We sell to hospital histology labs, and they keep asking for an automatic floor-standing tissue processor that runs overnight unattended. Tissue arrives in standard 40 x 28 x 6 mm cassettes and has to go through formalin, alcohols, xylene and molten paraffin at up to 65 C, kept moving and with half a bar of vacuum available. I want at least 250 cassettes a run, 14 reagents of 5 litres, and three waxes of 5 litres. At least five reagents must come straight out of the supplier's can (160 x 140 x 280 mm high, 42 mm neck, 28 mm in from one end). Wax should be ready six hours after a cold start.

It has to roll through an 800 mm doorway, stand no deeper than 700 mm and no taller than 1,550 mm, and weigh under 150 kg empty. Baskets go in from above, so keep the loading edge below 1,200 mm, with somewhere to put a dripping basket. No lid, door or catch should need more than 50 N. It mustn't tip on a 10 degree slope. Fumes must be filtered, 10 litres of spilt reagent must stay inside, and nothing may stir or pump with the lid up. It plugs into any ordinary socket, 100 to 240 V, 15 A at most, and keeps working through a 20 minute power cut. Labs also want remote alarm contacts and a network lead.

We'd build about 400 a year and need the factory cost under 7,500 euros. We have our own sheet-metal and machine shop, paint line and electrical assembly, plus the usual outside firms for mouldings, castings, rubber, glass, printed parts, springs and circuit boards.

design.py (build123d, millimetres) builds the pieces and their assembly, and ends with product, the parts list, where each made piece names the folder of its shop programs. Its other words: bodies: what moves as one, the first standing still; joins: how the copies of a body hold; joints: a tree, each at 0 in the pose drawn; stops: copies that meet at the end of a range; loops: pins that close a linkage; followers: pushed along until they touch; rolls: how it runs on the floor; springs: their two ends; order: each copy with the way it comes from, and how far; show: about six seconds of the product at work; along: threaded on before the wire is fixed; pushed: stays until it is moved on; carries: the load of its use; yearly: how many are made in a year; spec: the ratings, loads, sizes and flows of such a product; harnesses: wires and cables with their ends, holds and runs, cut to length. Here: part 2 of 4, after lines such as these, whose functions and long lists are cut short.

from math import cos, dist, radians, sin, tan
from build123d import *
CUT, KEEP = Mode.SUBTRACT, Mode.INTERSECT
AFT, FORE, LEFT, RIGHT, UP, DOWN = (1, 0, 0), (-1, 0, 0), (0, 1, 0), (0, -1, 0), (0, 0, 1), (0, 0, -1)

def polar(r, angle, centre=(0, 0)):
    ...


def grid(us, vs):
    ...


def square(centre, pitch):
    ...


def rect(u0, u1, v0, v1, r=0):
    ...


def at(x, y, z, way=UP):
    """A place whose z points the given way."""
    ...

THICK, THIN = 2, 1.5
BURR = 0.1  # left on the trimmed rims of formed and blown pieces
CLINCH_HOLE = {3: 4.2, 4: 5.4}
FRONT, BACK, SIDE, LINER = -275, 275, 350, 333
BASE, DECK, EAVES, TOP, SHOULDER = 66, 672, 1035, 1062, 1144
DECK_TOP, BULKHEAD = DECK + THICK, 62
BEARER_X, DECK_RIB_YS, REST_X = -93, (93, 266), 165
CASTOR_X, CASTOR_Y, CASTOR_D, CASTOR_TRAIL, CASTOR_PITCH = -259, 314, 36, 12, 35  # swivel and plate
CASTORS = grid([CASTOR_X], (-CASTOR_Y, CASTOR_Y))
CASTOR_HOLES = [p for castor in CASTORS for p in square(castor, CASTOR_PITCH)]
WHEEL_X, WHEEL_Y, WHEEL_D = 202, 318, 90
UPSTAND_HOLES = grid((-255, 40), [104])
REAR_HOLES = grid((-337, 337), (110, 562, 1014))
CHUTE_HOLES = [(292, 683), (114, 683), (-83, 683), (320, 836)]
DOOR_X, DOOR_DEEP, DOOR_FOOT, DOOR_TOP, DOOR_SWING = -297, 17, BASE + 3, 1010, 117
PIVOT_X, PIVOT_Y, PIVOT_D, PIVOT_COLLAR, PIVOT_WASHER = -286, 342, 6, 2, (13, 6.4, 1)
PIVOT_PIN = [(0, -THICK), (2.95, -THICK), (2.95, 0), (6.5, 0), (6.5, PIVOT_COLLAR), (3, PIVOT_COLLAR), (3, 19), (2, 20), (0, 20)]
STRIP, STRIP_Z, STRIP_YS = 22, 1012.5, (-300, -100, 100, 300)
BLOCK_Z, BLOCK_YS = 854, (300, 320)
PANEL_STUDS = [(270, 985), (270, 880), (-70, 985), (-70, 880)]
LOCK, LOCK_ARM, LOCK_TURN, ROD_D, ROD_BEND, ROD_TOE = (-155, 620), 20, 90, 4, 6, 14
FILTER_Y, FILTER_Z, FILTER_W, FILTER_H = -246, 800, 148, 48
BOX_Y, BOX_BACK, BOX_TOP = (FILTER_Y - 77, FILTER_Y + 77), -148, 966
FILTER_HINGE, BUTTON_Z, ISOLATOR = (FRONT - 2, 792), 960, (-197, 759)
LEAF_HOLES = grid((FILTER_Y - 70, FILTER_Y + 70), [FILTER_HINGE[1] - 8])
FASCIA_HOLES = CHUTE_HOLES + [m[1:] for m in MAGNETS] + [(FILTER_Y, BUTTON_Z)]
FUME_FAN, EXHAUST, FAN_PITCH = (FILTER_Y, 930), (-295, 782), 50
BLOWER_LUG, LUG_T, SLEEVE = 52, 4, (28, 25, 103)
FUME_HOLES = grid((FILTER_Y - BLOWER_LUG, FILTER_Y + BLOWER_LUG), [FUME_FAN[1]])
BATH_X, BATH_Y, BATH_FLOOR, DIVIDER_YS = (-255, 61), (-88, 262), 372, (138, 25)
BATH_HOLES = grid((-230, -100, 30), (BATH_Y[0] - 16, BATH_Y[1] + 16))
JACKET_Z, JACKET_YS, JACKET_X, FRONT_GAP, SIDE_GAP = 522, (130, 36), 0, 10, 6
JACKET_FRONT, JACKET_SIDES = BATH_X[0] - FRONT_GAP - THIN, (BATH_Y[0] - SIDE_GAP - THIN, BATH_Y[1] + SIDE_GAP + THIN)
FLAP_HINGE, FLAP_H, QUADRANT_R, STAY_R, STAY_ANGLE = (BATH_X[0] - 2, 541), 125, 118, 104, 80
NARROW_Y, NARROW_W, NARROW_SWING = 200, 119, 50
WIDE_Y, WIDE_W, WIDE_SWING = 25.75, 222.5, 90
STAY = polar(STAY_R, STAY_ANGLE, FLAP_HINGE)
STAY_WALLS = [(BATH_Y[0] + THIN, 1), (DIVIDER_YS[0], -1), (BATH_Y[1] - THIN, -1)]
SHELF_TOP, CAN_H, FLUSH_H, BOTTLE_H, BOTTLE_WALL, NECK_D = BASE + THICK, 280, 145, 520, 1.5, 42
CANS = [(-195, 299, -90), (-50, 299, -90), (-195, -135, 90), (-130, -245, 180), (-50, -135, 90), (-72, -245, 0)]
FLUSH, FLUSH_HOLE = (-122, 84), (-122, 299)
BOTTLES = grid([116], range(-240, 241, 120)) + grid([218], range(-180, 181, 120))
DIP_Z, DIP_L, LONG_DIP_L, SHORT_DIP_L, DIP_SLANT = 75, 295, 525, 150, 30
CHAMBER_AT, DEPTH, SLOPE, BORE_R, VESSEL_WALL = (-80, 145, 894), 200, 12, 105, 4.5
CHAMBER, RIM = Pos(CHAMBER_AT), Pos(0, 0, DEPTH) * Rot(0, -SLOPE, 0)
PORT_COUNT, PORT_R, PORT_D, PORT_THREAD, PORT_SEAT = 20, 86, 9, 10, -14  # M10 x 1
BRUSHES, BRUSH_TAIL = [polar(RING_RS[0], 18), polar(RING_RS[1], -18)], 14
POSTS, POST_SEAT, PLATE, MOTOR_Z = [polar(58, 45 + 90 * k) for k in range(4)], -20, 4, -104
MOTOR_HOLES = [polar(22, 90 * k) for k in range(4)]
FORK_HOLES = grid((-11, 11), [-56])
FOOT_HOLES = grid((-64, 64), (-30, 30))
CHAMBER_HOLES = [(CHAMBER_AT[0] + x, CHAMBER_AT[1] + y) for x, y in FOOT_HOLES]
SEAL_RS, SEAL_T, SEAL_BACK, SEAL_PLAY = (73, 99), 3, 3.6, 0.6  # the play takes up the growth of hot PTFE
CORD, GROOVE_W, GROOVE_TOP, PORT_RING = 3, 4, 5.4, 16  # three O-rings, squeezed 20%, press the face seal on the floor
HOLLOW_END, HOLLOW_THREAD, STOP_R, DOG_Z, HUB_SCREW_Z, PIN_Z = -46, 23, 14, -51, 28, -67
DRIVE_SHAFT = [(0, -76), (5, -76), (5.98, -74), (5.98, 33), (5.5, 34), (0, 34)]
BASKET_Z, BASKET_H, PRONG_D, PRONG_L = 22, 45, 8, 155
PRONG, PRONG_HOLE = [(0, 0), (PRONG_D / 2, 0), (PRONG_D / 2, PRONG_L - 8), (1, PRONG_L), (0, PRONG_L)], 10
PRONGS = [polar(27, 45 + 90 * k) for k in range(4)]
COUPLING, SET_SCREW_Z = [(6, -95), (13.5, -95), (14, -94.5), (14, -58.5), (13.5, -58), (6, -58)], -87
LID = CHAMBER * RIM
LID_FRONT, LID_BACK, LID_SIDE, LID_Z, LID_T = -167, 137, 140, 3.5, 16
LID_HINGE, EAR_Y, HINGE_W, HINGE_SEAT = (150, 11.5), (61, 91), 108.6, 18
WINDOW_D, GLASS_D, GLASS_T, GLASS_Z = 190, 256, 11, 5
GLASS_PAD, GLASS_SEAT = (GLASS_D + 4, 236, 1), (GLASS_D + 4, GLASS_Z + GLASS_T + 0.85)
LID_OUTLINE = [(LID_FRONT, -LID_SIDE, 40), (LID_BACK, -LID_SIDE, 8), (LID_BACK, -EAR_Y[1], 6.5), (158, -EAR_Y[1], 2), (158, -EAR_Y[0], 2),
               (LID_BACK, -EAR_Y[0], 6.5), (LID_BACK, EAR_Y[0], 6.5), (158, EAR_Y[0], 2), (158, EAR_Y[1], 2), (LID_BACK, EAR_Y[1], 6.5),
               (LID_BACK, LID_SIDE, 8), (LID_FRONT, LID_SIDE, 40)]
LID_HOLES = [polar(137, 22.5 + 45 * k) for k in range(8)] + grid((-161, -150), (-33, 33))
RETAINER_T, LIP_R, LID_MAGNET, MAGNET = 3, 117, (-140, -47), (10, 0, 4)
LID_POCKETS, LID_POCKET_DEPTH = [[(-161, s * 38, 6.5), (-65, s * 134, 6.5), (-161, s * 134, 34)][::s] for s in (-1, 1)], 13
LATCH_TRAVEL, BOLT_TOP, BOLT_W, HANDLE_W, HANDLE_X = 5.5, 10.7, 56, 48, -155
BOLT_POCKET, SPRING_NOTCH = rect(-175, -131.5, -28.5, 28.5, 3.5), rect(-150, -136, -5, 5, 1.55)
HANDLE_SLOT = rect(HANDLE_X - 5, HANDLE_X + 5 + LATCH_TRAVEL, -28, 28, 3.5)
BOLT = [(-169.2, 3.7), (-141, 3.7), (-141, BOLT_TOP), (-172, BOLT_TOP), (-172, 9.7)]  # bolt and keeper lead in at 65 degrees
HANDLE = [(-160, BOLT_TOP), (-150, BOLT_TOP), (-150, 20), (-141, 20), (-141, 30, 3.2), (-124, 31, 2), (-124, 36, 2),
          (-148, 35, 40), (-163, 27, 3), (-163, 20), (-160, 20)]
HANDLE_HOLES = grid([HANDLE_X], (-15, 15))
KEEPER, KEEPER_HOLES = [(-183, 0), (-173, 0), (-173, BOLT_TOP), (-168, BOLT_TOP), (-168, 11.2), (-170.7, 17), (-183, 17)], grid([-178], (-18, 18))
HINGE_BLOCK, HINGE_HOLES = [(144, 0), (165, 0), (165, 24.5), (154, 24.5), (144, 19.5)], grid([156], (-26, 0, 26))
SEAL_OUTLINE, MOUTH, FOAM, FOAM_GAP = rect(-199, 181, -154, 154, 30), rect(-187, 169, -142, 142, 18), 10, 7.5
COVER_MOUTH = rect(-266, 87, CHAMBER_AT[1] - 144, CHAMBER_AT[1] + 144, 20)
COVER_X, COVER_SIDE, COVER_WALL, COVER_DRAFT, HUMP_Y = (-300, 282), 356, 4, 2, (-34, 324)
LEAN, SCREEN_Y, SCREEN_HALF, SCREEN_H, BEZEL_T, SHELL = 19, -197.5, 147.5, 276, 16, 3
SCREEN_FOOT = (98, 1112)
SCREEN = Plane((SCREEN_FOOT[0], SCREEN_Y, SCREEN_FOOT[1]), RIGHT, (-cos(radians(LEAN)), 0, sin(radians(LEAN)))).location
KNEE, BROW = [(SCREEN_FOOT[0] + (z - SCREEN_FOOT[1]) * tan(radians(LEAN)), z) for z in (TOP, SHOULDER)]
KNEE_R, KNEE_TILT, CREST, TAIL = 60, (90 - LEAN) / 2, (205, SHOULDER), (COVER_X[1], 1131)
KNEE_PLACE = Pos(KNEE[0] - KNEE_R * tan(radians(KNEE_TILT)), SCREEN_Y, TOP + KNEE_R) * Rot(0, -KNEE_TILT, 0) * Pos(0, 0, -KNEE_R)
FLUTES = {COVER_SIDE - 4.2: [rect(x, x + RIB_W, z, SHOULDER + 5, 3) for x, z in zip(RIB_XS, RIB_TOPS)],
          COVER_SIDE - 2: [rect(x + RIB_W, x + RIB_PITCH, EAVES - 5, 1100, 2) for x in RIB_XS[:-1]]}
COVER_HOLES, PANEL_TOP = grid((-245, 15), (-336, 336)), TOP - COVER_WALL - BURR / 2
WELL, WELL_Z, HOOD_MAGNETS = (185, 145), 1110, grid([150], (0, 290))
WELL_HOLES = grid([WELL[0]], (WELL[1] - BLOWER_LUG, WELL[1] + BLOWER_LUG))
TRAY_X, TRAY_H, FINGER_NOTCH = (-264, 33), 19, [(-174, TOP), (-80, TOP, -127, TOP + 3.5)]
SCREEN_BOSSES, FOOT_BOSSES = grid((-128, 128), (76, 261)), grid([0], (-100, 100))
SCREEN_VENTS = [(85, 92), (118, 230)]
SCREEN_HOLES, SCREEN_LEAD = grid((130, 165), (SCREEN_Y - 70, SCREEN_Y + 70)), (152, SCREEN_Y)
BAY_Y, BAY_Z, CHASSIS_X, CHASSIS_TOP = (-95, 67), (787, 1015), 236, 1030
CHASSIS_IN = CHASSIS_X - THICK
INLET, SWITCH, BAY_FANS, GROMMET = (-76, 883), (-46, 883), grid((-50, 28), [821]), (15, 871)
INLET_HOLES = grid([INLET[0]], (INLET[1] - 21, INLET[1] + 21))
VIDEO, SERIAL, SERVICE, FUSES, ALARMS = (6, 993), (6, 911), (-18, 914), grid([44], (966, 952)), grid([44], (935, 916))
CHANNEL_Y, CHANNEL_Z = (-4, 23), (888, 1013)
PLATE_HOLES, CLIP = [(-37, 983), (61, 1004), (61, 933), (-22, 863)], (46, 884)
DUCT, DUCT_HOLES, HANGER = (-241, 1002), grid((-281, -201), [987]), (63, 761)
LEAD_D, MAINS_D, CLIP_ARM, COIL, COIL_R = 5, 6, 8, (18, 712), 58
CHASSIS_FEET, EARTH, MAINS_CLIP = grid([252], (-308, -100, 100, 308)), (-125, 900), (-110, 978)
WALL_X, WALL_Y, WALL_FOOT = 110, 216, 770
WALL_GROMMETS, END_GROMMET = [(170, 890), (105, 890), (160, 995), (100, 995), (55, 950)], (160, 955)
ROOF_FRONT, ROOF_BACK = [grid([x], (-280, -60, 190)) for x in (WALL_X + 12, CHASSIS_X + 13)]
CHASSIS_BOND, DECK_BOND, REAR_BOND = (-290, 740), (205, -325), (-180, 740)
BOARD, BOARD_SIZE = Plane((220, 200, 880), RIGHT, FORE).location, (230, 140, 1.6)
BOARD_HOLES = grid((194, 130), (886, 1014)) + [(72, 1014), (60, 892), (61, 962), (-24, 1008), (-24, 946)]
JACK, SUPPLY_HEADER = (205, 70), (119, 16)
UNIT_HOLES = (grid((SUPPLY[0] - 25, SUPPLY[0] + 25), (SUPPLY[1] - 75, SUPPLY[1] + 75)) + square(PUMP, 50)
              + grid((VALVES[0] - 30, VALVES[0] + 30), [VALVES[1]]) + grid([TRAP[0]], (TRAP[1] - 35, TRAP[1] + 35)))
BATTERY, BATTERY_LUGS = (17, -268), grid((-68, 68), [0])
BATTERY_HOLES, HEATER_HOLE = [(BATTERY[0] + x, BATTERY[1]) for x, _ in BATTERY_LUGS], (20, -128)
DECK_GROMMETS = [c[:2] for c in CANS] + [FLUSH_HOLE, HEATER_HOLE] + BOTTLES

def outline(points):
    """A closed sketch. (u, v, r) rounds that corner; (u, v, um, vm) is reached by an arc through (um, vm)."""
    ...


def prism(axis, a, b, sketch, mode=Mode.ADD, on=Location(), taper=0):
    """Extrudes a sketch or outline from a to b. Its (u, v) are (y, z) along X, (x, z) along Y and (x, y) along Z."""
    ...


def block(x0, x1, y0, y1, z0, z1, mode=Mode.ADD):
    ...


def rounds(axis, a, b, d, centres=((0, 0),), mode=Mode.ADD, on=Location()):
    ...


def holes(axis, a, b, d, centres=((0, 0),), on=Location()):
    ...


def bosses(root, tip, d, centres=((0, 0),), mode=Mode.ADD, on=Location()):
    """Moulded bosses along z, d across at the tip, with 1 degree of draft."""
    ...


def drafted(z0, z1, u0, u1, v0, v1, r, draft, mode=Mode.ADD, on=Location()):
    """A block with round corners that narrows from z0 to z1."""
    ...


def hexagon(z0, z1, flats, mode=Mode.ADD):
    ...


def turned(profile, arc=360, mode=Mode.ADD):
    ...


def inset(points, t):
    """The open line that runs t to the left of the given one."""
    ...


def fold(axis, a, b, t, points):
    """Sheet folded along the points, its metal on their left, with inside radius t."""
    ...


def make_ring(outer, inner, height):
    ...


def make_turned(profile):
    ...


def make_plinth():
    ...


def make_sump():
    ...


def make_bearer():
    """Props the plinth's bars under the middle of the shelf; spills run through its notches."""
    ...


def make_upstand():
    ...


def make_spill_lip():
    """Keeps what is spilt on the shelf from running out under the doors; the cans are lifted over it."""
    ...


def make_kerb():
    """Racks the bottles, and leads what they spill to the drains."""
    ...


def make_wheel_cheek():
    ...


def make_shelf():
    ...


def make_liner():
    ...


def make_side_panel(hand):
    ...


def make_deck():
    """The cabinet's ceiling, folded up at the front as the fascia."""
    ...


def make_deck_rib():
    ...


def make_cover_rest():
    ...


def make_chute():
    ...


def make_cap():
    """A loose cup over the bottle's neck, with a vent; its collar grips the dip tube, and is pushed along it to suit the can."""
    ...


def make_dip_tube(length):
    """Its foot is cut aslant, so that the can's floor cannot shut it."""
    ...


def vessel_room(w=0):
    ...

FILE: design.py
def make_cover_plate():
    with BuildPart() as part:
        rounds("Z", 0, PLATE, 152)
        holes("Z", 0, PLATE, 41)
        holes("Z", 0, PLATE, 6.6, POSTS)
        holes("Z", 0, PLATE, 14, BRUSHES)
        holes("Z", 0, PLATE, 3, FORK_HOLES)
    return part.part


def make_motor_plate():
    with BuildPart() as part:
        prism("Z", 0, PLATE, rect(-51, 51, -51, 51, 10))
        holes("Z", 0, PLATE, 30.2)
        holes("Z", 0, PLATE, 6.6, POSTS)
        holes("Z", 0, PLATE, 5.5, MOTOR_HOLES)
    return part.part


def make_foot_plate():
    with BuildPart() as part:
        prism("Z", 0, PLATE, rect(-72, 72, -49, 49, 6))
        holes("Z", 0, PLATE, 6.6, POSTS)
        holes("Z", 0, PLATE, 4.5, FOOT_HOLES)
        prism("Z", 0, PLATE, rect(-32, 32, -32, 32, 8), CUT)
    return part.part


def make_encoder_disc():
    """A slot for each port; the first is wider, as the index. Its tab keys it to the hollow shaft."""
    with BuildPart() as part:
        rounds("Z", 0, THIN, 88)
        holes("Z", 0, THIN, 40.3)
        prism("Z", 0, THIN, rect(16.7, 26, -2.9, 2.9, 2.5))
        with PolarLocations(44, PORT_COUNT):
            Box(14, 2, 4, mode=CUT)
        block(37, 45, -2.5, 2.5, 0, THIN, CUT)
    return part.part


def make_basket():
    """Half a level: two rings for 50 cassettes of 40 x 28 x 6 on edge, with slotted walls and a pierced floor.
    It is lifted by the fin between two finger bays, over its centre of gravity."""
    with BuildPart() as part:
        turned(rect(14, 102, 0, 2.5), 180)
        for r in (38, 69.5, 101):
            turned([(r - 1.4, 0), (r + 1.4, 0), (r + 0.9, BASKET_H), (r - 0.9, BASKET_H)], 180)
        for angle in (*range(15, 90, 15), *range(105, 180, 15)):
            prism("X", 50, 110, [(-2, 10), (2, 10), (2.7, BASKET_H), (-2.7, BASKET_H)], CUT, Rot(0, 0, angle))
        for x0, x1 in ((-101, -38), (38, 101)):
            prism("X", x0, x1, [(0, 0), (3.3, 0), (2.8, BASKET_H), (0, BASKET_H)])
        for angle in (67.5, 90, 112.5):
            prism("X", 38, 69.5, [(-1.4, 0), (1.4, 0), (0.9, BASKET_H), (-0.9, BASKET_H)], on=Rot(0, 0, angle))
        prism("X", -110, 110, [(-1, 0), (0.5, 0), (1, BASKET_H), (-1, BASKET_H)], CUT)
        holes("Z", 0, 2.5, 10, [polar(r, a) for r, step in ((54, 20), (79, 12), (92, 12)) for a in range(step, 180, step)])
        with Locations(*[at(*p, 0, DOWN) for p in PRONGS[:2]]):
            CounterSinkHole(PRONG_HOLE / 2, PRONG_HOLE / 2 + 1, 2.5, 90)
    return part.part


def make_basket_lid():
    with BuildPart() as part:
        add(make_ring(202, 28, THIN))
        holes("Z", 0, THIN, PRONG_HOLE, PRONGS + [polar(r, a) for r, step in ((54, 20), (85, 12)) for a in range(0, 360, step)])
    return part.part


# Lid

def make_lid_frame():
    with BuildPart() as part:
        top = LID_Z + LID_T
        prism("Z", LID_Z, top, LID_OUTLINE)
        holes("Z", LID_Z, top, WINDOW_D)
        holes("Z", LID_Z, GLASS_SEAT[1], GLASS_SEAT[0])
        prism("Z", LID_Z, BOLT_TOP + 0.2, BOLT_POCKET, CUT)
        for pocket in LID_POCKETS:
            prism("Z", LID_Z, LID_Z + LID_POCKET_DEPTH, pocket, CUT)
        prism("Z", LID_Z, top, HANDLE_SLOT, CUT)
        holes("Z", LID_Z, LID_Z + 8, 3, LID_HOLES)
        holes("Z", LID_Z, LID_Z + MAGNET[2], MAGNET[0] + 0.1, [LID_MAGNET])
        holes("Y", -EAR_Y[1], EAR_Y[1], 10, [LID_HINGE])
    return part.part


def make_glass_retainer():
    with BuildPart() as part:
        prism("Z", LID_Z - RETAINER_T, LID_Z, rect(LID_FRONT, LID_BACK - 2, 1 - LID_SIDE, LID_SIDE - 1, 40))
        holes("Z", 0, LID_Z, 245)
        with Locations(*[at(*p, LID_Z - RETAINER_T, DOWN) for p in LID_HOLES]):
            CounterSinkHole(1.7, 3.45, counter_sink_angle=90)
    return part.part


def make_lid_gasket():
    """A seat for the glass, and two lips, drawn free, that bend 1 mm: pressure shuts the inner one, vacuum the outer."""
    rim, root = GLASS_D / 2, LID_Z - 0.3
    inner, outer = [[(LIP_R + s * r, z) for r, z in ((3.9, -1), (4.4, -0.6), (1.2, root))][::s] for s in (-1, 1)]
    return make_turned([(LIP_R - 1.2, GLASS_Z), *inner, (LIP_R, 3), *outer, (rim + 2, root), (rim + 2, GLASS_Z + 6), (rim, GLASS_Z + 6), (rim, GLASS_Z)])


def make_section(profile, width, tapped, d=4, deep=9):
    """A length of section across the lid, tapped from below."""
    with BuildPart() as part:
        prism("Y", -width / 2, width / 2, profile)
        holes("Z", profile[0][1], profile[0][1] + deep, d, tapped)
    return part.part


def make_keeper():
    return make_section(KEEPER, BOLT_W, KEEPER_HOLES)


def make_handle():
    return make_section(HANDLE, HANDLE_W, HANDLE_HOLES, 4, 8)


def make_hinge_block():
    with BuildPart() as part:
        add(make_section(HINGE_BLOCK, HINGE_W, HINGE_HOLES))
        for s in (-1, 1):
            holes("Y", s * (HINGE_W / 2 - HINGE_SEAT), s * EAR_Y[0], 6, [LID_HINGE])
    return part.part


def make_latch_bolt():
    with BuildPart() as part:
        prism("Y", -BOLT_W / 2, BOLT_W / 2, BOLT)
        prism("Z", 0, BOLT_TOP, SPRING_NOTCH, CUT)
        with Locations(*[at(*p, BOLT[0][1], DOWN) for p in HANDLE_HOLES]):
            CounterSinkHole(1.7, 3.45, counter_sink_angle=90)
    return part.part


def make_foam_seal(edge, window, thickness):
    with BuildPart() as part:
        prism("Z", 0, thickness, edge)
        prism("Z", 0, thickness, window, CUT)
    return part.part


# Top

def cover_body(w):
    """The top cover as a solid, less w all over."""
    z0, flare = EAVES - 15, 15 * tan(radians(COVER_DRAFT)) - w
    low, high = [(p.X, p.Z) for p in ((LID * Pos(x, 0, FOAM_GAP + COVER_WALL)).position for x in (-211, 186.4))]
    with BuildPart() as hump:
        drafted(z0, SHOULDER + 5, -400, 400, HUMP_Y[0] + w, HUMP_Y[1] - w, 0, 3)
        prism("Y", *HUMP_Y, inset([(125, z0), (125, SHOULDER), (high[0], SHOULDER, 60), low, (low[0], z0)], w), KEEP)
        tops = hump.faces().filter_by(lambda f: f.normal_at().Z > 0.9)
        fillet([e for e in tops.edges() if abs(e.tangent_at().Y) < 0.5], 10 - w)
    with BuildPart() as pad:  # locates the work tray
        i = 5 + w * tan(radians(32.5))
        prism("Z", TOP - w - 1, TOP - w + 8, rect(TRAY_X[0] + i, TRAY_X[1] - i, SCREEN_Y - SCREEN_HALF + i, SCREEN_Y + SCREEN_HALF - i, 65 - i), taper=25)
        fillet(pad.edges().group_by(Axis.Z)[-1], 10 - w)
    with BuildPart() as part:
        drafted(z0, SHOULDER + 5, COVER_X[0] - flare, COVER_X[1] + flare, -COVER_SIDE - flare, COVER_SIDE + flare, 0, COVER_DRAFT)
        prism("Y", -400, 400, inset([(300, z0), (300, 1128), (*CREST, 400), BROW, (*KNEE, KNEE_R), (-320, TOP), (-320, z0)], w), KEEP)
        smooth = [e for f in part.faces().filter_by(GeomType.CYLINDER) for e in f.edges() if abs(e.tangent_at().Y) > 0.9]
        fillet([e for e in part.edges() if e.center().Z > z0 + 1 and e not in smooth], 10 - w)  # edge radius
        add([hump.part, pad.part])
        if not w:
            fillet([e for e in part.edges(Select.NEW) if abs(e.center().Z - TOP) < 0.01], 2)
        drafted(SHOULDER + 5, WELL_Z - w, WELL[0] - 56 - w, WELL[0] + 56 + w, WELL[1] - 86 - w, WELL[1] + 86 + w, 12 + w, 3, CUT)
        for level, r in ((-1, 5 + w), (1, 12 - w)):
            fillet([e for e in part.edges() if abs(e.tangent_at().Z) < 0.5 and level * (e.center().Z - WELL_Z - 12) > 0
                    and abs(e.center().X - WELL[0]) < 62 and abs(e.center().Y - WELL[1]) < 92], r)
    return part.part


def make_top_cover():
    with BuildPart() as part:
        add(cover_body(0))
        add(cover_body(COVER_WALL), mode=CUT)
        split(bisect_by=Plane.XY.offset(EAVES))
        prism("Z", EAVES, SHOULDER, COVER_MOUTH, CUT)
        for floor, flutes in FLUTES.items():
            for s in (-1, 1):
                prism("Y", s * floor, s * (COVER_SIDE + 1), Sketch() + [outline(f) for f in flutes], CUT)
        holes("Z", EAVES, SHOULDER, 5, COVER_HOLES + SCREEN_HOLES + WELL_HOLES)
        holes("Z", EAVES, SHOULDER, 57, [WELL])
        holes("Z", EAVES, SHOULDER, MAGNET[0] + 0.1, HOOD_MAGNETS)
        holes("Z", EAVES, SHOULDER, 25, [SCREEN_LEAD])
        holes("Z", -6, 1, 4, FOOT_BOSSES, KNEE_PLACE)
    return part.part


def make_filter_hood():
    with BuildPart() as part:
        fold("Y", -45, HUMP_Y[1], THIN, [(114, SHOULDER), CREST, (TAIL[0] + 0.5, TAIL[1]), (TAIL[0] + 0.5, EAVES)])
        with Locations((140, WELL[1], SHOULDER)), GridLocations(1, 12, 1, 13):
            Box(30, 5, 5, mode=CUT)
    return part.part


def tray_body(w):
    with BuildPart() as part:
        x0, x1, y0, y1, top = *TRAY_X, SCREEN_Y - SCREEN_HALF, SCREEN_Y + SCREEN_HALF, TOP + TRAY_H - w
        drafted(TOP - 8, top, x0 + w, x1 - w, y0 + w, y1 - w, 8 - w, 3)
        fillet(part.edges().group_by(Axis.Z)[-1], 4.5 - w)
        drafted(top, top - 3, x0 + 16, x1 - 16, y0 + 16, y1 - 16, 20, 75, CUT)
    return part.part


def make_work_tray():
    with BuildPart() as part:
        add(tray_body(0))
        add(tray_body(SHELL), mode=CUT)
        split(bisect_by=Plane.XY.offset(TOP))
        prism("Y", -SIDE, 15 - SIDE, FINGER_NOTCH, CUT)
    return part.part


def foot_body(w):
    """The curved foot under the screen as a solid, less w, running on into the top cover."""
    with BuildPart() as part:
        x, z, lip = TRAY_X[1] + 1, TOP + TRAY_H, polar(BEZEL_T, 180 - LEAN, SCREEN_FOOT)
        bend = (lip[0] - (lip[1] - z) * tan(radians(LEAN)), z, KNEE_R - TRAY_H)
        prism("Y", -SIDE, 0, inset([polar(40, -LEAN, SCREEN_FOOT), lip, bend, (x, z), (x, TOP - 40)], w))
        drafted(-40, 40, -90, 90, w - SCREEN_HALF - 0.7, SCREEN_HALF + 0.7 - w, 0, 1, KEEP, KNEE_PLACE)
    return part.part


def knee_body():
    with BuildPart() as part:
        prism("Y", -450, 50, [(250, 900), (250, SHOULDER), BROW, (*KNEE, KNEE_R), (-100, TOP), (-100, 900)])
    return part.part


def make_screen_foot():
    with BuildPart() as dish:
        prism("Z", 10, 40, rect(-26, 20, 20 - SCREEN_HALF, SCREEN_HALF - 20, 8), on=KNEE_PLACE)
        add(foot_body(0.8), mode=CUT)
    with BuildPart() as part:
        add(foot_body(0))
        add(foot_body(SHELL), mode=CUT)
        add(dish.part, mode=CUT)
        bosses(16, -1, 7, FOOT_BOSSES, on=KNEE_PLACE)
        add(knee_body(), mode=CUT)
        holes("Z", -1, 11, 2.8, FOOT_BOSSES, KNEE_PLACE)
    return part.part


def make_bezel():
    with BuildPart() as part:
        drafted(0, BEZEL_T, -SCREEN_HALF, SCREEN_HALF, 0.7, SCREEN_H, 6, 2)
        fillet(part.edges().group_by(Axis.Z)[-1], 3.5)
        drafted(0, BEZEL_T - SHELL, SHELL - SCREEN_HALF, SCREEN_HALF - SHELL, 0.7 + SHELL, SCREEN_H - SHELL, 3, 2, CUT)
        drafted(BEZEL_T - 1, 10, -121, 121, 31, 230, 5, 10)
        drafted(BEZEL_T, 10, -119, 119, 33, 228, 2, 15, CUT)
        bosses(BEZEL_T - 1, THIN, 7.5, SCREEN_BOSSES)
        bosses(0, BEZEL_T - SHELL, 2.4, SCREEN_BOSSES, CUT)
    return part.part


def back_body(w):
    """The screen's back as a solid, less w, in the screen's frame."""
    with BuildPart() as part:
        peak = polar(SCREEN_H, 90 - LEAN, SCREEN_FOOT)
        side = [(90, SHOULDER), (*CREST, 100), (230, 1139.8, 4), (236, 1265, 600), (229, 1351, 25), polar(10, 152, peak)]
        prism("Y", -SIDE - 30, 0, inset(side, w), on=SCREEN.inverse())
        half = SCREEN_HALF - w / cos(radians(35))
        prism("Y", 0, 300, [(s * (half + z * tan(radians(35))), z) for s, z in ((1, 30), (-1, 30), (-1, -150), (1, -150))], KEEP)
        flanks = part.faces().filter_by(lambda f: abs(f.normal_at().X) > 0.5)
        fillet([e for e in flanks.edges() if e.center().Z < -5], 3.8 - w)
        split(bisect_by=Plane.XY, keep=Keep.BOTTOM)
    return part.part


def make_screen_back(machined=True):
    with BuildPart() as part:
        add(back_body(0))
        add(back_body(SHELL), mode=CUT)
        bosses(-60, 0, 14, SCREEN_BOSSES)
        add(back_body(0), mode=KEEP)
        bosses(-61, -SHELL, 9.5, SCREEN_BOSSES, CUT)
        holes("Z", -SHELL, 0, 4, SCREEN_BOSSES)
        with BuildSketch() as vents:
            with Locations(*[Pos(s * (x - 3 * k), y) * Rot(0, 0, 90 - s * 13.5) for x, y in SCREEN_VENTS for k in range(4) for s in (-1, 1)]):
                SlotOverall(40, 1.5)
        prism("Z", -120, -20, vents.sketch, CUT)
        if machined:
            holes("Z", SHOULDER - 5, SHOULDER + 5, 4.5, SCREEN_HOLES, SCREEN.inverse())
            holes("Z", SHOULDER - 5, SHOULDER + 5, 25, [SCREEN_LEAD], SCREEN.inverse())
    return part.part


# Electronics

def make_chassis():
    with BuildPart() as part:
        face = ("X", CHASSIS_IN, CHASSIS_X)
        fold("Y", -322, 322, THICK, [(CHASSIS_X + 22, CHASSIS_TOP), (CHASSIS_IN, CHASSIS_TOP), (CHASSIS_IN, DECK_TOP), (CHASSIS_X + 28, DECK_TOP)])
        prism(*face, rect(INLET[0] - 12.5, INLET[0] + 12.5, INLET[1] - 16.5, INLET[1] + 16.5), CUT)  # IEC 60320 C20
        prism(*face, rect(SWITCH[0] - 11, SWITCH[0] + 11, SWITCH[1] - 22, SWITCH[1] + 22), CUT)
        prism(*face, [(-26, 886), (36, 886), (36, 902), (55, 902), (55, 1015), (-8, 1015), (-8, 935), (-26, 935)], CUT)
        holes(*face, 57, BAY_FANS)
        holes(*face, 22, [GROMMET])
        holes(*face, 5, [p for fan in BAY_FANS for p in square(fan, FAN_PITCH)])
        holes(*face, 4.5, UNIT_HOLES)
        holes(*face, CLINCH_HOLE[3], BOARD_HOLES + PLATE_HOLES + INLET_HOLES + [CLIP, MAINS_CLIP])
        holes(*face, 4, [EARTH, CHASSIS_BOND])
        holes("Z", DECK_TOP, DECK_TOP + THICK, 5, CHASSIS_FEET)
        holes("Z", CHASSIS_TOP - THICK, CHASSIS_TOP, CLINCH_HOLE[4], ROOF_BACK)
    return part.part


def make_splash_wall():
    """With chassis and roof it boxes the electrics off from hoses, pump and filtered exhaust; the bay fans blow room air in."""
    with BuildPart() as part:
        x = CHASSIS_IN - 0.5
        fold("Y", THICK - SIDE, WALL_Y - 3, THIN, [(WALL_X + 22, CHASSIS_TOP), (WALL_X, CHASSIS_TOP), (WALL_X, WALL_FOOT), (x, WALL_FOOT)])
        fold("Z", WALL_FOOT + 3, CHASSIS_TOP - 3, THIN, [(x, WALL_Y), (WALL_X, WALL_Y), (WALL_X, 0)])
        block(WALL_X + 25, x, WALL_Y - THIN, WALL_Y, DECK_TOP, CHASSIS_TOP)
        holes("X", WALL_X, WALL_X + THIN, 40, WALL_GROMMETS)
        holes("Y", WALL_Y - THIN, WALL_Y, 40, [END_GROMMET])
        holes("Z", CHASSIS_TOP - THIN, CHASSIS_TOP, CLINCH_HOLE[4], ROOF_FRONT)
    return part.part


def make_roof():
    """Braces the chassis, and sheds what is spilt through the downdraft filter."""
    with BuildPart() as part:
        x = CHASSIS_X + 26
        fold("Y", -316, WALL_Y + 4, THIN, [(WALL_X - 8, CHASSIS_TOP), (x, CHASSIS_TOP), (x, CHASSIS_TOP + 15)])
        holes("Z", CHASSIS_TOP, CHASSIS_TOP + THIN, 5, ROOF_FRONT + ROOF_BACK)
    return part.part


def make_socket_plate():
    with BuildPart() as part:
        face, top = ("X", CHASSIS_X, CHASSIS_X + THIN), BAY_Z[1] + 7
        prism(*face, [(-30, 856, 3), (BAY_Y[1], 856, 3), (BAY_Y[1], top, 3), (-45, top, 3), (-45, 970, 3), (-30, 970)])
        prism(*face, rect(*CHANNEL_Y, *CHANNEL_Z), CUT)
        prism(*face, rect(SERVICE[0] - 7, SERVICE[0] + 7, SERVICE[1] - 16, SERVICE[1] + 16, 1), CUT)
        prism(*face, rect(36, 52, 907, 974, 1), CUT)
        holes(*face, 16, [GROMMET])
        holes(*face, 3.4, PLATE_HOLES + [CLIP])
    return part.part


def make_socket_channel():
    with BuildPart() as part:
        x, y0, y1 = CHASSIS_X - 10, CHANNEL_Y[0] - THIN, CHANNEL_Y[1] + THIN
        fold("Z", *CHANNEL_Z, THIN, [(CHASSIS_X, y1), (x, y1), (x, y0), (CHASSIS_X, y0)])
        for y, z in (VIDEO, SERIAL):
            block(x, x + THIN, y - 6.5, y + 6.5, z - 16, z + 16, CUT)
    return part.part


def make_fan_guard():
    with BuildPart() as part:
        with BuildSketch():
            RectangleRounded(60, 60, 4)
            for r, start, span in ((13, 57, 66), (20, 8, 74), (27, 51, 78)):
                for k in range(4):
                    with BuildLine(mode=Mode.PRIVATE):
                        path = CenterArc((0, 0), r, start + 90 * k, span)
                    SlotArc(path, 3.6, mode=CUT)
            Circle(4.5, mode=CUT)
            with GridLocations(FAN_PITCH, FAN_PITCH, 2, 2):
                Circle(2.5, mode=CUT)
        extrude(amount=1)
    return part.part


def on_board(y, z):
    return BOARD.position.Y - y, z - BOARD.position.Z


def make_control_board():
    with BuildPart() as part:
        Box(*BOARD_SIZE, align=Align.MIN)
        holes("Z", 0, BOARD_SIZE[2], 3.2, [on_board(*p) for p in BOARD_HOLES + grid(VIDEO[:1], (VIDEO[1] - 12.5, VIDEO[1] + 12.5))])
        holes("Z", 0, BOARD_SIZE[2], 3.45, grid((-5.7, 5.7), [-4.4]), Pos(JACK))
        holes("Z", 0, BOARD_SIZE[2], 3, grid((-13.7, 13.7), [-3]), Pos(SUPPLY_HEADER))
    return part.part


# Bought parts

def make_screw(kind, d, length):
    with BuildPart() as part:
        r = d / 2
        head = {"ISO7380": [(r, 0), (0.95 * d, 0), (0.95 * d, 0.08 * d), (0.39 * d, 0.55 * d, 0.72 * d, 0.38 * d), (0, 0.55 * d)],
                "TAPPING": [(r, 0), (0.95 * d, 0), (0.95 * d, 0.48 * d), (0.64 * d, 0.83 * d), (0, 0.83 * d)],
                "ISO10642": [(r, -0.62 * d), (1.12 * d, 0), (0, 0)],
                "ISO4026": [(r, 0), (0, 0)]}[kind]
        turned([(0, -length), (0.77 * r, -length), (r, 0.12 * d - length), *head])
        hexagon(head[-1][1], head[-1][1] - 0.4 * d, 0.6 * d, CUT)
    return part.part


def make_nut(d, flats, height):
    with BuildPart() as part:
        hexagon(0, height, flats)
        holes("Z", 0, height, d)
    return part.part


def make_lock_nut(d=4, flats=7):
    with BuildPart() as part:
        add(make_nut(d, flats, 0.8 * d))
        turned([(d / 2, 0.8 * d), (0.47 * flats, 0.8 * d), (0.4 * flats, d + 1), (d / 2, d + 1)])
    return part.part


def make_clinch_nut(d):
    shank, body = CLINCH_HOLE[d] / 2, {3: 3.15, 4: 3.95}[d]
    return make_turned([(d / 2, -0.9), (shank, -0.9), (shank, 0), (body, 0), (body, d / 2), (d / 2, d / 2)])


def make_o_ring(bore):
    with BuildPart() as part:
        Torus((bore + CORD) / 2, CORD / 2)
    return part.part


def make_grommet(hole, t):
    r = hole / 2
    return make_turned([(r - 2.5, -t - 2), (r - 0.5, -t - 2), (r + 1.2, -t - 0.5), (r + 1.2, -t), (r, -t), (r, 0), (r + 2.5, 0), (r + 2.5, 2, 0.8), (r - 2.5, 2)])


def make_split_grommet():
    with BuildPart() as part:
        turned([(3.5, -2), (10, -2), (10, 0), (8, 0), (8, THIN), (12, THIN), (11, 4, 1), (3.5, 4)], 358)
    return part.part


def make_weld_boss(length):
    return make_turned([(0, 0), (3.25, 0), (3.25, 0.8), (2.5, 0.8), (2.5, length), (1.5, length), (1.5, length - 5.2), (0, length - 5.2)])


def make_door_tape():
    """Foam on three sides of the filter door; the hinge shuts the fourth."""
    with BuildPart() as part:
        edge = [(80.5, 13), (80.5, 149), (-80.5, 149), (-80.5, 13)]
        prism("X", 1.2, 2.4, edge + inset(edge, 5)[::-1])
    return part.part


def make_reed_switch():  # cuts the power of drive, pump and valves when the lid is lifted
    with BuildPart() as part:
        prism("Z", -7, 0, rect(-14, 14, -7, 7, 1))
    return part.part


def make_shaft_nut():
    with BuildPart() as part:
        add(make_ring(58, 40, 9))
        with PolarLocations(29, 4):
            Box(5, 6, 20, mode=CUT)
    return part.part


def make_castor_plate():
    with BuildPart() as part:
        top = BASE - THICK
        prism("Z", top - 2, top, rect(-23, 23, -23, 23, 4))
        holes("Z", top - 2, top, 4.5, square((0, 0), CASTOR_PITCH))
        rounds("Z", top - 12, top, 10)
        rounds("Z", top - 12, top - 10.05, 16)
    return part.part


def make_castor_fork():
    with BuildPart() as part:
        top, x, z = BASE - THICK - 2, -CASTOR_TRAIL, CASTOR_D / 2
        prism("Y", -14, 14, [(x - 8, z - 8, 6), (x + 8, z - 8, 6), (12, top - 5), (-12, top - 5)])
        block(-30, 30, -12, 12, 0, top - 8, CUT)
        rounds("Z", top - 6, top, 32)
        holes("Z", top - 8, top, 10.1)
        rounds("Y", -13, 13, 6, [(x, z)])
    return part.part


def make_wheel(d, width, bore):
    return make_turned([(bore / 2, -width / 2), (d / 2, -width / 2, 3), (d / 2, width / 2, 3), (bore / 2, width / 2)])


def make_hinge_leaf(length, moving, screws=()):
    """One leaf of a piano hinge along y; the fixed one hangs down and carries the pin."""
    with BuildPart() as part:
        s, count = 1 if moving else -1, round(length / 24) * 2 + 1
        pitch = length / count
        block(1.2, 2, -length / 2, length / 2, s * 2.3, s * 12.5)
        for k in range(moving, count, 2):
            y0, y1 = k * pitch - length / 2 + 0.1, (k + 1) * pitch - length / 2 - 0.1
            prism("Y", y0, y1, [(2, s * 2.3), (2, 0), (1.2, s * 1.6, -2, 0), (1.2, s * 2.3)])
        rounds("Y", 0.1 - length / 2, length / 2 - 0.1, 2.4 if moving else 2.3, mode=CUT if moving else Mode.ADD)
        if screws:
            holes("X", 1, 2, 3.4, [(y - FILTER_Y, z - FILTER_HINGE[1]) for y, z in screws])
    return part.part


def make_lock_plug():
    with BuildPart() as part:
        rounds("Z", -2, 18, 12)
        block(-4, 4, -4, 4, 18, 19.9)
        block(-0.8, 0.8, -4, 4, -2, 6, CUT)
        holes("Z", 10, 20, 5)
    return part.part


def make_turn_button():
    with BuildPart() as part:
        prism("Z", 2.4, 7, [(-9, 9, 8), (-6, -22, 5), (6, -22, 5), (9, 9, 8)])
        holes("Z", 0, 7, 6.1)
    return part.part


def make_port_part(nose, tail, bore=0):
    """A hexagon body with an M10 x 1 thread; nose and tail are (diameter, length)."""
    with BuildPart() as part:
        hexagon(0, 5, 12)
        rounds("Z", -8, 0, PORT_THREAD)
        rounds("Z", -nose[1], 0, nose[0])
        rounds("Z", 0, tail[1], tail[0])
        if bore:
            holes("Z", -nose[1], tail[1], bore)
    return part.part


def make_fork_sensor():
    with BuildPart() as part:
        block(-15, 15, -61, -46, -3, 0)
        block(-4, 4, -52, -37, -16, 0)
        block(-4, 4, -46, -37, -13, -8.5, CUT)
        holes("Z", -3, 0, 3.4, FORK_HOLES)
    return part.part


def make_motor():
    with BuildPart() as part:
        prism("Z", -111, -55, rect(-28.5, 28.5, -28.5, 28.5, 5))
        rounds("Z", -55, 0, 56)
        rounds("Z", 0, 2, 30)
        holes("Z", -20, 2, 12.05)
        holes("Z", -10, 0, 5, MOTOR_HOLES)
    return part.part


def make_motor_shaft():  # in one with its key
    with BuildPart() as part:
        rounds("Z", -20, 27, 11.98)
        prism("X", 0, 7.5, rect(-1.99, 1.99, 6, 26, 1.9))
    return part.part

def make_fan():
    with BuildPart() as part:
        prism("Z", 0, 25, rect(-30, 30, -30, 30, 4))
        holes("Z", 0, 25, 57)
        holes("Z", 0, 25, 4.1, square((0, 0), FAN_PITCH))
        rounds("Z", 0, 24, 30)
        with PolarLocations(22, 3):
            Box(15, 3, 3, align=(Align.CENTER, Align.CENTER, Align.MIN))
        with Locations((0, 0, 14)), PolarLocations(20, 7):
            Box(14, 1, 18, rotation=(35, 0, 0))
    return part.part


def make_blower():
    """Draws through the face that it is screwed to, and blows along x."""
    with BuildPart() as part:
        lugs = grid([0], (-BLOWER_LUG, BLOWER_LUG))
        rounds("Z", 0, LUG_T, 12, lugs)
        for w, mode in ((0, Mode.ADD), (1.5, CUT)):
            rounds("Z", w, 33 - w, 94 - 2 * w, mode=mode)
            block(0, 50, w - 46, 10 - w, w, 33 - w, mode)
        holes("Z", 0, LUG_T, 4.5, lugs)
        holes("Z", 0, 1.5, 60)
        rounds("Z", 8, 32, 36)
        rounds("Z", 28, 30, 74)
        with Locations((0, 0, 16)), PolarLocations(33, 18):
            Box(7, 1, 26)
    return part.part


def make_filter(length, width, height):
    with BuildPart() as part:
        prism("Z", 0, height, rect(-length / 2, length / 2, -width / 2, width / 2, 6))
        for z0, z1 in ((0, 5), (height - 7, height)):
            prism("Z", z0, z1, rect(8 - length / 2, length / 2 - 8, 8 - width / 2, width / 2 - 8), CUT)
    return part.part


def make_can(length, width, height, neck):
    """A supplier's reagent can, about its neck, which stands so far from one end."""
    with BuildPart() as part:
        for w, mode in ((0, Mode.ADD), (1, CUT)):
            prism("Y", w - width / 2, width / 2 - w, rect(w - neck, length - neck - w, w, height - 28 - w, 6 - w), mode)
            rounds("Z", 50, height, NECK_D - 3 * w, mode=mode)
    return part.part


def make_wax_heater():
    """A zone under each of the three baths; a cold tail carries the leads up the wall."""
    with BuildPart() as part:
        y, z = BATH_Y[0], BATH_FLOOR
        tail = [(0, z), (y, z, 3), (y, 510)]
        block(BATH_X[0] + 8, BATH_X[1] - 8, y + 8, BATH_Y[1] - 8, z - THIN, z)
        prism("X", HEATER_HOLE[0] - 25, HEATER_HOLE[0] + 25, tail + inset(tail, THIN)[::-1])
    return part.part


def make_wall_heater():
    with BuildPart() as part:
        rounds("Z", 2, 150, 240)
        add(vessel_room(VESSEL_WALL), mode=CUT)
        block(0, 130, -42, 42, 0, 150, CUT)
        block(-130, 0, -42, 42, 78, 150, CUT)
    return part.part


def make_display():
    with BuildPart() as part:
        block(-122, 122, 30, 231, 0.5, 10)
        block(-136, 136, 66, 268, 0, THIN)
        block(-70, 70, 110, 210, -28, 0)
        holes("Z", 0, THIN, 4, SCREEN_BOSSES)
    return part.part


def make_unit(width, height, deep, centre, barbs=()):
    """A cased unit that is screwed to the chassis from behind; its hose barbs face the front."""
    with BuildPart() as part:
        prism("X", -deep, 0, rect(-width / 2, width / 2, -height / 2, height / 2, 3))
        holes("X", -6, 0, 4, [(y - centre[0], z - centre[1]) for y, z in UNIT_HOLES])
        if barbs:
            rounds("X", -deep - 12, -deep, 6.6, barbs)
            holes("X", -deep - 12, -deep, 4.5, barbs)
    return part.part


def make_inlet():
    with BuildPart() as part:
        prism("Z", 0, 3, rect(-15, 15, -26, 26, 6))
        block(-12, 12, -16, 16, -20, 0)
        prism("Z", -17, 3, rect(-10.5, 10.5, -14.5, 14.5, 3), CUT)
        with Locations((4, -6.5, -14), (4, 6.5, -14), (-4, 0, -14)):
            Box(1.5, 5, 26)
        holes("Z", 0, 3, 3.4, grid([0], (-21, 21)))
    return part.part


def make_mains_switch():
    with BuildPart() as part:
        block(-12.5, 12.5, -24, 24, 0, 2)
        prism("X", -10.9, 10.9, [(s * y, z) for s in (1, -1) for y, z in [(21.9, 0), (21.9, -2.05), (22.6, -2.05), (21.9, -8), (21.9, -30)][::s]])
        block(-8.2, 8.2, -14.5, 14.5, -6, 2, CUT)
    return part.part


def make_rocker():
    with BuildPart() as part:
        prism("X", -8.15, 8.15, [(-12, -6), (12, -0.7), (12, 7), (0, 3.5), (-13, 3)])
    return part.part


def make_data_socket(height):
    with BuildPart() as part:
        block(-6.2, 6.2, -15.4, 15.4, 0, height)
        prism("Z", height, height + 6, [(-4.2, -8.8, 2), (4.2, -7.4, 2), (4.2, 7.4, 2), (-4.2, 8.8, 2)])
        prism("Z", height + 1, height + 6, [(-3.7, -8.2, 1.5), (3.7, -7, 1.5), (3.7, 7, 1.5), (-3.7, 8.2, 1.5)], CUT)
        rounds("Z", height, height + 5, 5, grid([0], (-12.5, 12.5)))
        holes("Z", height, height + 5, 2.6, grid([0], (-12.5, 12.5)))
    return part.part


def make_fuse_holder():
    with BuildPart() as part:
        rounds("Z", 0, 19.5, 12.5)
        rounds("Z", 0, 21, 10)
        block(-0.6, 0.6, -4, 4, 19.5, 21, CUT)
    return part.part


def make_alarm_plug():
    with BuildPart() as part:
        block(-7.5, 7.5, -8, 8, 0, 30)
        with Locations((-2, 0, 30)), GridLocations(1, 5.08, 1, 3):
            Box(4.5, 3.5, 12, mode=CUT)
    return part.part


def make_clip(d):
    """A P-clip about its screw; the cable runs along y."""
    with BuildPart() as part:
        prism("Z", 0, 2, rect(-CLIP_ARM, 4, -4, 4, 1))
        rounds("Y", -4, 4, d + 2, [(-CLIP_ARM, d / 2 + 1.05)])
        holes("Y", -4, 4, d, [(-CLIP_ARM, d / 2 + 1.05)])
        holes("Z", 0, 2, 3.4)
    return part.part


def make_ferrite():
    with BuildPart() as part:
        block(-10, 10, -10, 10, -16, 16)
        fillet(part.edges(), 4)
        holes("Z", -16, 16, LEAD_D)
        for x, z in grid((-10, 10), (-7, 7)):  # the windows of its latches
            block(x - 1, x + 1, -1.5, 1.5, z - 3, z + 3, CUT)
    return part.part


def make_battery():
    with BuildPart() as part:
        prism("Z", 0, 101, rect(-60, 60, -70, 70, 3))
        prism("Z", 0, THICK, rect(-74, 74, -20, 20, 3))
        holes("Z", 0, THICK, 4.5, BATTERY_LUGS)
    return part.part


# Places

def facing(way, level, points, on=Location()):
    """Places on a face that looks the given way, from the points' two other coordinates."""
    k = [abs(w) for w in way].index(1)
    return [on * at(*p[:k], level, *p[k:], way) for p in points]


NARROW, WIDE = [Pos(FLAP_HINGE[0], y, FLAP_HINGE[1]) for y in (NARROW_Y, WIDE_Y)]
FILTER_DOOR, BUTTON, LOCK_PLACE = Pos(FILTER_HINGE[0], FILTER_Y, FILTER_HINGE[1]), at(FRONT, FILTER_Y, BUTTON_Z, FORE) * Rot(0, 0, 180), at(DOOR_X, *LOCK, AFT)
CRANK = LOCK_PLACE * Rot(0, 0, LOCK_TURN / 2)
CRANK_X, NUT_Z, SPRING_X, SPRING_Z, SPRING_L, SPRING_D, SPRING_WIRE = 18, POST_SEAT - PLATE - 1, SPRING_NOTCH[0][0], 7.1, 18.5, 6.8, 0.8
CLIPS = [at(CHASSIS_X + THIN, *CLIP, AFT) * Rot(0, 0, 53), at(BACK + THIN, *HANGER, AFT) * Rot(0, 0, 47),
         at(CHASSIS_IN, *MAINS_CLIP, FORE) * Rot(0, 0, -55)]
EARTHS = [at(CHASSIS_IN, *EARTH, FORE), at(CHASSIS_X, *CHASSIS_BOND, AFT), at(*DECK_BOND, DECK_TOP), at(BACK, *REAR_BOND, FORE)]
O_RINGS = CHAMBER * Pos(0, 0, (SEAL_T + GROOVE_TOP) / 2)
EARTH_SEAT, REED = 3.7, LID * Pos(*LID_MAGNET, -VESSEL_WALL)
FERRITE = Plane((260, 5, 851), z_dir=(0.3, -0.25, -0.9)).location
NECKS = [(*c[:2], SHELF_TOP + CAN_H) for c in CANS] + [(*FLUSH, SHELF_TOP + FLUSH_H)] + [(*b, BASE + BOTTLE_H + BURR) for b in BOTTLES]
NUTS = facing(AFT, FRONT + THICK, PANEL_STUDS) + facing(UP, SHOULDER + SHELL, SCREEN_HOLES) + facing(DOWN, WELL_Z - COVER_WALL - LUG_T, WELL_HOLES)
SCREWS = {
    "Liner screw": ("ISO7380", 4, 8, facing(LEFT, THICK - LINER, UPSTAND_HOLES) + facing(RIGHT, LINER - THICK, UPSTAND_HOLES)),
    "Chute screw": ("ISO7380", 4, 8, facing(FORE, FRONT - THIN, CHUTE_HOLES)),
    "Leaf screw": ("ISO7380", 3, 5, facing(FORE, FRONT - 0.8, LEAF_HOLES)),
    "Clip screw": ("ISO7380", 3, 8, [place * Pos(0, 0, 2) for place in CLIPS]),
    "Strip screw": ("ISO7380", 4, 10, facing(AFT, FRONT + THICK, grid(STRIP_YS, [STRIP_Z + STRIP / 2]) + grid(BLOCK_YS, [BLOCK_Z + 10]))),
    "Rear screw": ("ISO7380", 4, 8, facing(AFT, BACK + THIN, REAR_HOLES)),
    "Duct screw": ("ISO7380", 3, 6, facing(AFT, BACK + 2 * THIN, DUCT_HOLES)),
    "Lock screw": ("ISO7380", 5, 8, [CRANK * Pos(0, 0, CRANK_X + THICK)]),
    "Fume fan screw": ("ISO7380", 4, 10, facing(AFT, BOX_BACK + LUG_T, FUME_HOLES)),
    "Well screw": ("ISO7380", 4, 16, facing(UP, WELL_Z, WELL_HOLES)),
    "Bath screw": ("ISO7380", 4, 8, facing(DOWN, DECK - THIN, BATH_HOLES)),
    "Stay screw": ("ISO7380", 4, 16, [at(STAY[0], y + 8 * s, STAY[1], (0, s, 0)) for y, s in STAY_WALLS]),
    "Jacket screw": ("ISO7380", 3, 6, facing(FORE, JACKET_FRONT, grid(JACKET_YS, [JACKET_Z]))
                     + [at(JACKET_X, y, JACKET_Z, way) for y, way in zip(JACKET_SIDES, (RIGHT, LEFT))]),
    "Leg screw": ("ISO7380", 6, 16, facing(DOWN, DECK_TOP - CHAMBER_AT[2], POSTS, CHAMBER)),
    "Chamber screw": ("ISO7380", 4, 10, facing(UP, DECK_TOP + PLATE, CHAMBER_HOLES)),
    "Motor screw": ("ISO7380", 5, 12, facing(UP, MOTOR_Z + PLATE, MOTOR_HOLES, CHAMBER)),
    "Fork screw": ("ISO7380", 3, 6, facing(DOWN, POST_SEAT - PLATE - 3, FORK_HOLES, CHAMBER)),
    "Set screw": ("ISO4026", 6, 6, [CHAMBER * at(13.5, 0, SET_SCREW_Z, AFT)]),
    "Agitator screw": ("ISO4026", 5, 6, [CHAMBER * at(DRIVE_SHAFT[2][0] + 6, 0, HUB_SCREW_Z, AFT)]),
    "Retainer screw": ("ISO10642", 3, 10, facing(DOWN, LID_Z - RETAINER_T + 0.09, LID_HOLES, LID)),
    "Handle screw": ("ISO10642", 3, 12, facing(DOWN, BOLT[0][1] + 0.09, HANDLE_HOLES, LID)),
    "Rim screw": ("ISO7380", 4, 12, facing(DOWN, -VESSEL_WALL, KEEPER_HOLES + HINGE_HOLES, LID)),
    "Cover screw": ("ISO7380", 4, 10, facing(UP, TOP, COVER_HOLES)),
    "Screen screw": ("ISO7380", 4, 16, facing(DOWN, SHOULDER - COVER_WALL, SCREEN_HOLES)),
    "Bezel screw": ("TAPPING", 3.5, 13, facing(DOWN, -SHELL, SCREEN_BOSSES, SCREEN)),
    "Foot screw": ("TAPPING", 3.5, 13, facing(DOWN, -COVER_WALL, FOOT_BOSSES, KNEE_PLACE)),
    "Fan screw": ("TAPPING", 4.8, 13, facing(AFT, CHASSIS_X + 1, [p for fan in BAY_FANS for p in square(fan, FAN_PITCH)])),
    "Roof screw": ("ISO7380", 4, 8, facing(UP, CHASSIS_TOP + THIN, ROOF_FRONT + ROOF_BACK)),
    "Deck screw": ("ISO7380", 4, 8, facing(UP, DECK_TOP + THICK, CHASSIS_FEET + BATTERY_HOLES)),
    "Unit screw": ("ISO7380", 4, 6, facing(AFT, CHASSIS_X, UNIT_HOLES)),
    "Bay screw": ("ISO7380", 3, 8, facing(AFT, CHASSIS_X + THIN, PLATE_HOLES) + facing(AFT, CHASSIS_X + 3, INLET_HOLES)),
    "Board screw": ("ISO7380", 3, 6, facing(FORE, BOARD.position.X - BOARD_SIZE[2], BOARD_HOLES)),
}
CLINCHED = {  # the sheet, the thread and the places of self-clinching nuts
    "Liner nut": ("Liner-1", 4, facing(RIGHT, -LINER - THICK, UPSTAND_HOLES) + facing(LEFT, LINER + THICK, UPSTAND_HOLES)),
    **{f"{side} panel nut": (f"{side} side panel-1", 4, [p for p in facing(FORE, BACK - THICK, REAR_HOLES) + facing(DOWN, PANEL_TOP - THICK, COVER_HOLES)
                                                        if s * p.position.Y > 0]) for side, s in (("Right", -1), ("Left", 1))},
    "Deck nut": ("Deck-1", 4, facing(AFT, FRONT + THICK, FASCIA_HOLES) + facing(UP, DECK_TOP, BATH_HOLES)
                 + facing(DOWN, DECK, CHASSIS_FEET + BATTERY_HOLES + CHAMBER_HOLES)),
    "Leaf nut": ("Deck-1", 3, facing(AFT, FRONT + THICK, LEAF_HOLES)),
    "Fan nut": ("Filter box-1", 4, facing(FORE, BOX_BACK - THICK, FUME_HOLES)),
    "Wall nut": ("Splash wall-1", 4, facing(DOWN, CHASSIS_TOP - THIN, ROOF_FRONT)),
    "Roof nut": ("Chassis-1", 4, facing(DOWN, CHASSIS_TOP - THICK, ROOF_BACK)),
    "Rear nut": ("Rear panel-1", 3, facing(FORE, BACK, DUCT_HOLES + [HANGER])),
    "Chassis nut": ("Chassis-1", 3, facing(FORE, CHASSIS_IN, PLATE_HOLES + INLET_HOLES + [CLIP]) + facing(AFT, CHASSIS_X, [MAINS_CLIP])),
}


def screws(name):
    *size, places = SCREWS[name]
    return copies(make_screw(*size), places)


def clinch_nuts(name):
    _, d, places = CLINCHED[name]
    return copies(make_clinch_nut(d), places)


def copies(piece, places):
    return [place * piece for place in places]


if __name__ == "__main__":
    cap, blower, dip_tube = make_cap(), make_blower(), make_dip_tube(DIP_L)
    caps, dips = [Pos(n) for n in NECKS], [Pos(*n[:2], DIP_Z) for n in NECKS]
    assembly = Compound(children=[
        Location() * make_plinth(),  # Plinth-1
        Location() * make_sump(),  # Spill tray-1
        Pos(BEARER_X, 0, 0) * make_bearer(),  # Bearer-1
        *copies(make_upstand(), [Pos(0, s * (LINER - 1), 0) for s in (-1, 1)]),  # Upstand
        Location() * make_spill_lip(),  # Spill lip-1
        Location() * make_kerb(),  # Kerb-1
        *copies(make_wheel_cheek(), [Pos(WHEEL_X, s * WHEEL_Y + d, WHEEL_D / 2) for s in (-1, 1) for d in (-16, 16)]),  # Wheel cheek
        *copies(make_wheel(WHEEL_D, 27, 10.1), [at(WHEEL_X, s * WHEEL_Y, WHEEL_D / 2, LEFT) for s in (-1, 1)]),  # Wheel
        *copies(make_ring(10, 0, 40), [at(WHEEL_X, s * WHEEL_Y - 20, WHEEL_D / 2, LEFT) for s in (-1, 1)]),  # Axle
        *copies(make_castor_plate(), facing(UP, 0, CASTORS)),  # Castor plate
        *copies(make_castor_fork(), facing(UP, 0, CASTORS)),  # Castor fork
        *copies(make_wheel(CASTOR_D, 23.6, 6.1), [at(x - CASTOR_TRAIL, y, CASTOR_D / 2, LEFT) for x, y in CASTORS]),  # Castor wheel
        *copies(make_ring(4, 0, 12), facing(DOWN, BASE, CASTOR_HOLES)),  # Castor stud
        *copies(make_lock_nut(), facing(DOWN, BASE - THICK - 2, CASTOR_HOLES)),  # Castor nut
        *copies(make_turned(PIVOT_PIN), facing(UP, BASE, grid([PIVOT_X], (PIVOT_Y, -PIVOT_Y)))),  # Pivot pin
        *copies(make_ring(*PIVOT_WASHER), facing(UP, BASE + PIVOT_COLLAR, grid([PIVOT_X], (PIVOT_Y, -PIVOT_Y)))),  # Pivot washer
        Location() * make_shelf(),  # Shelf-1
        Location() * make_liner(),  # Liner-1
        Location() * make_deck(),  # Deck-1
        Location() * make_side_panel(RIGHT),  # Right side panel-1
        Location() * make_side_panel(LEFT),  # Left side panel-1
        *copies(make_deck_rib(), [Pos(0, y, 0) for y in DECK_RIB_YS]),  # Deck rib
        *copies(make_cover_rest(), [Pos(REST_X, 0, 0) * Rot(0, 0, a) for a in (180, 0)]),  # Cover rest
        *copies(make_grommet(20, THICK), facing(UP, DECK_TOP, DECK_GROMMETS) + facing(AFT, BOX_BACK, [ISOLATOR])),  # Deck grommet
        Location() * make_splash_wall(),  # Splash wall-1
        *copies(make_grommet(40, THIN), facing(FORE, WALL_X, WALL_GROMMETS) + facing(LEFT, WALL_Y, [END_GROMMET])),  # Wall grommet
        Location() * make_roof(),  # Roof-1
        Location() * make_chute(),  # Chute-1
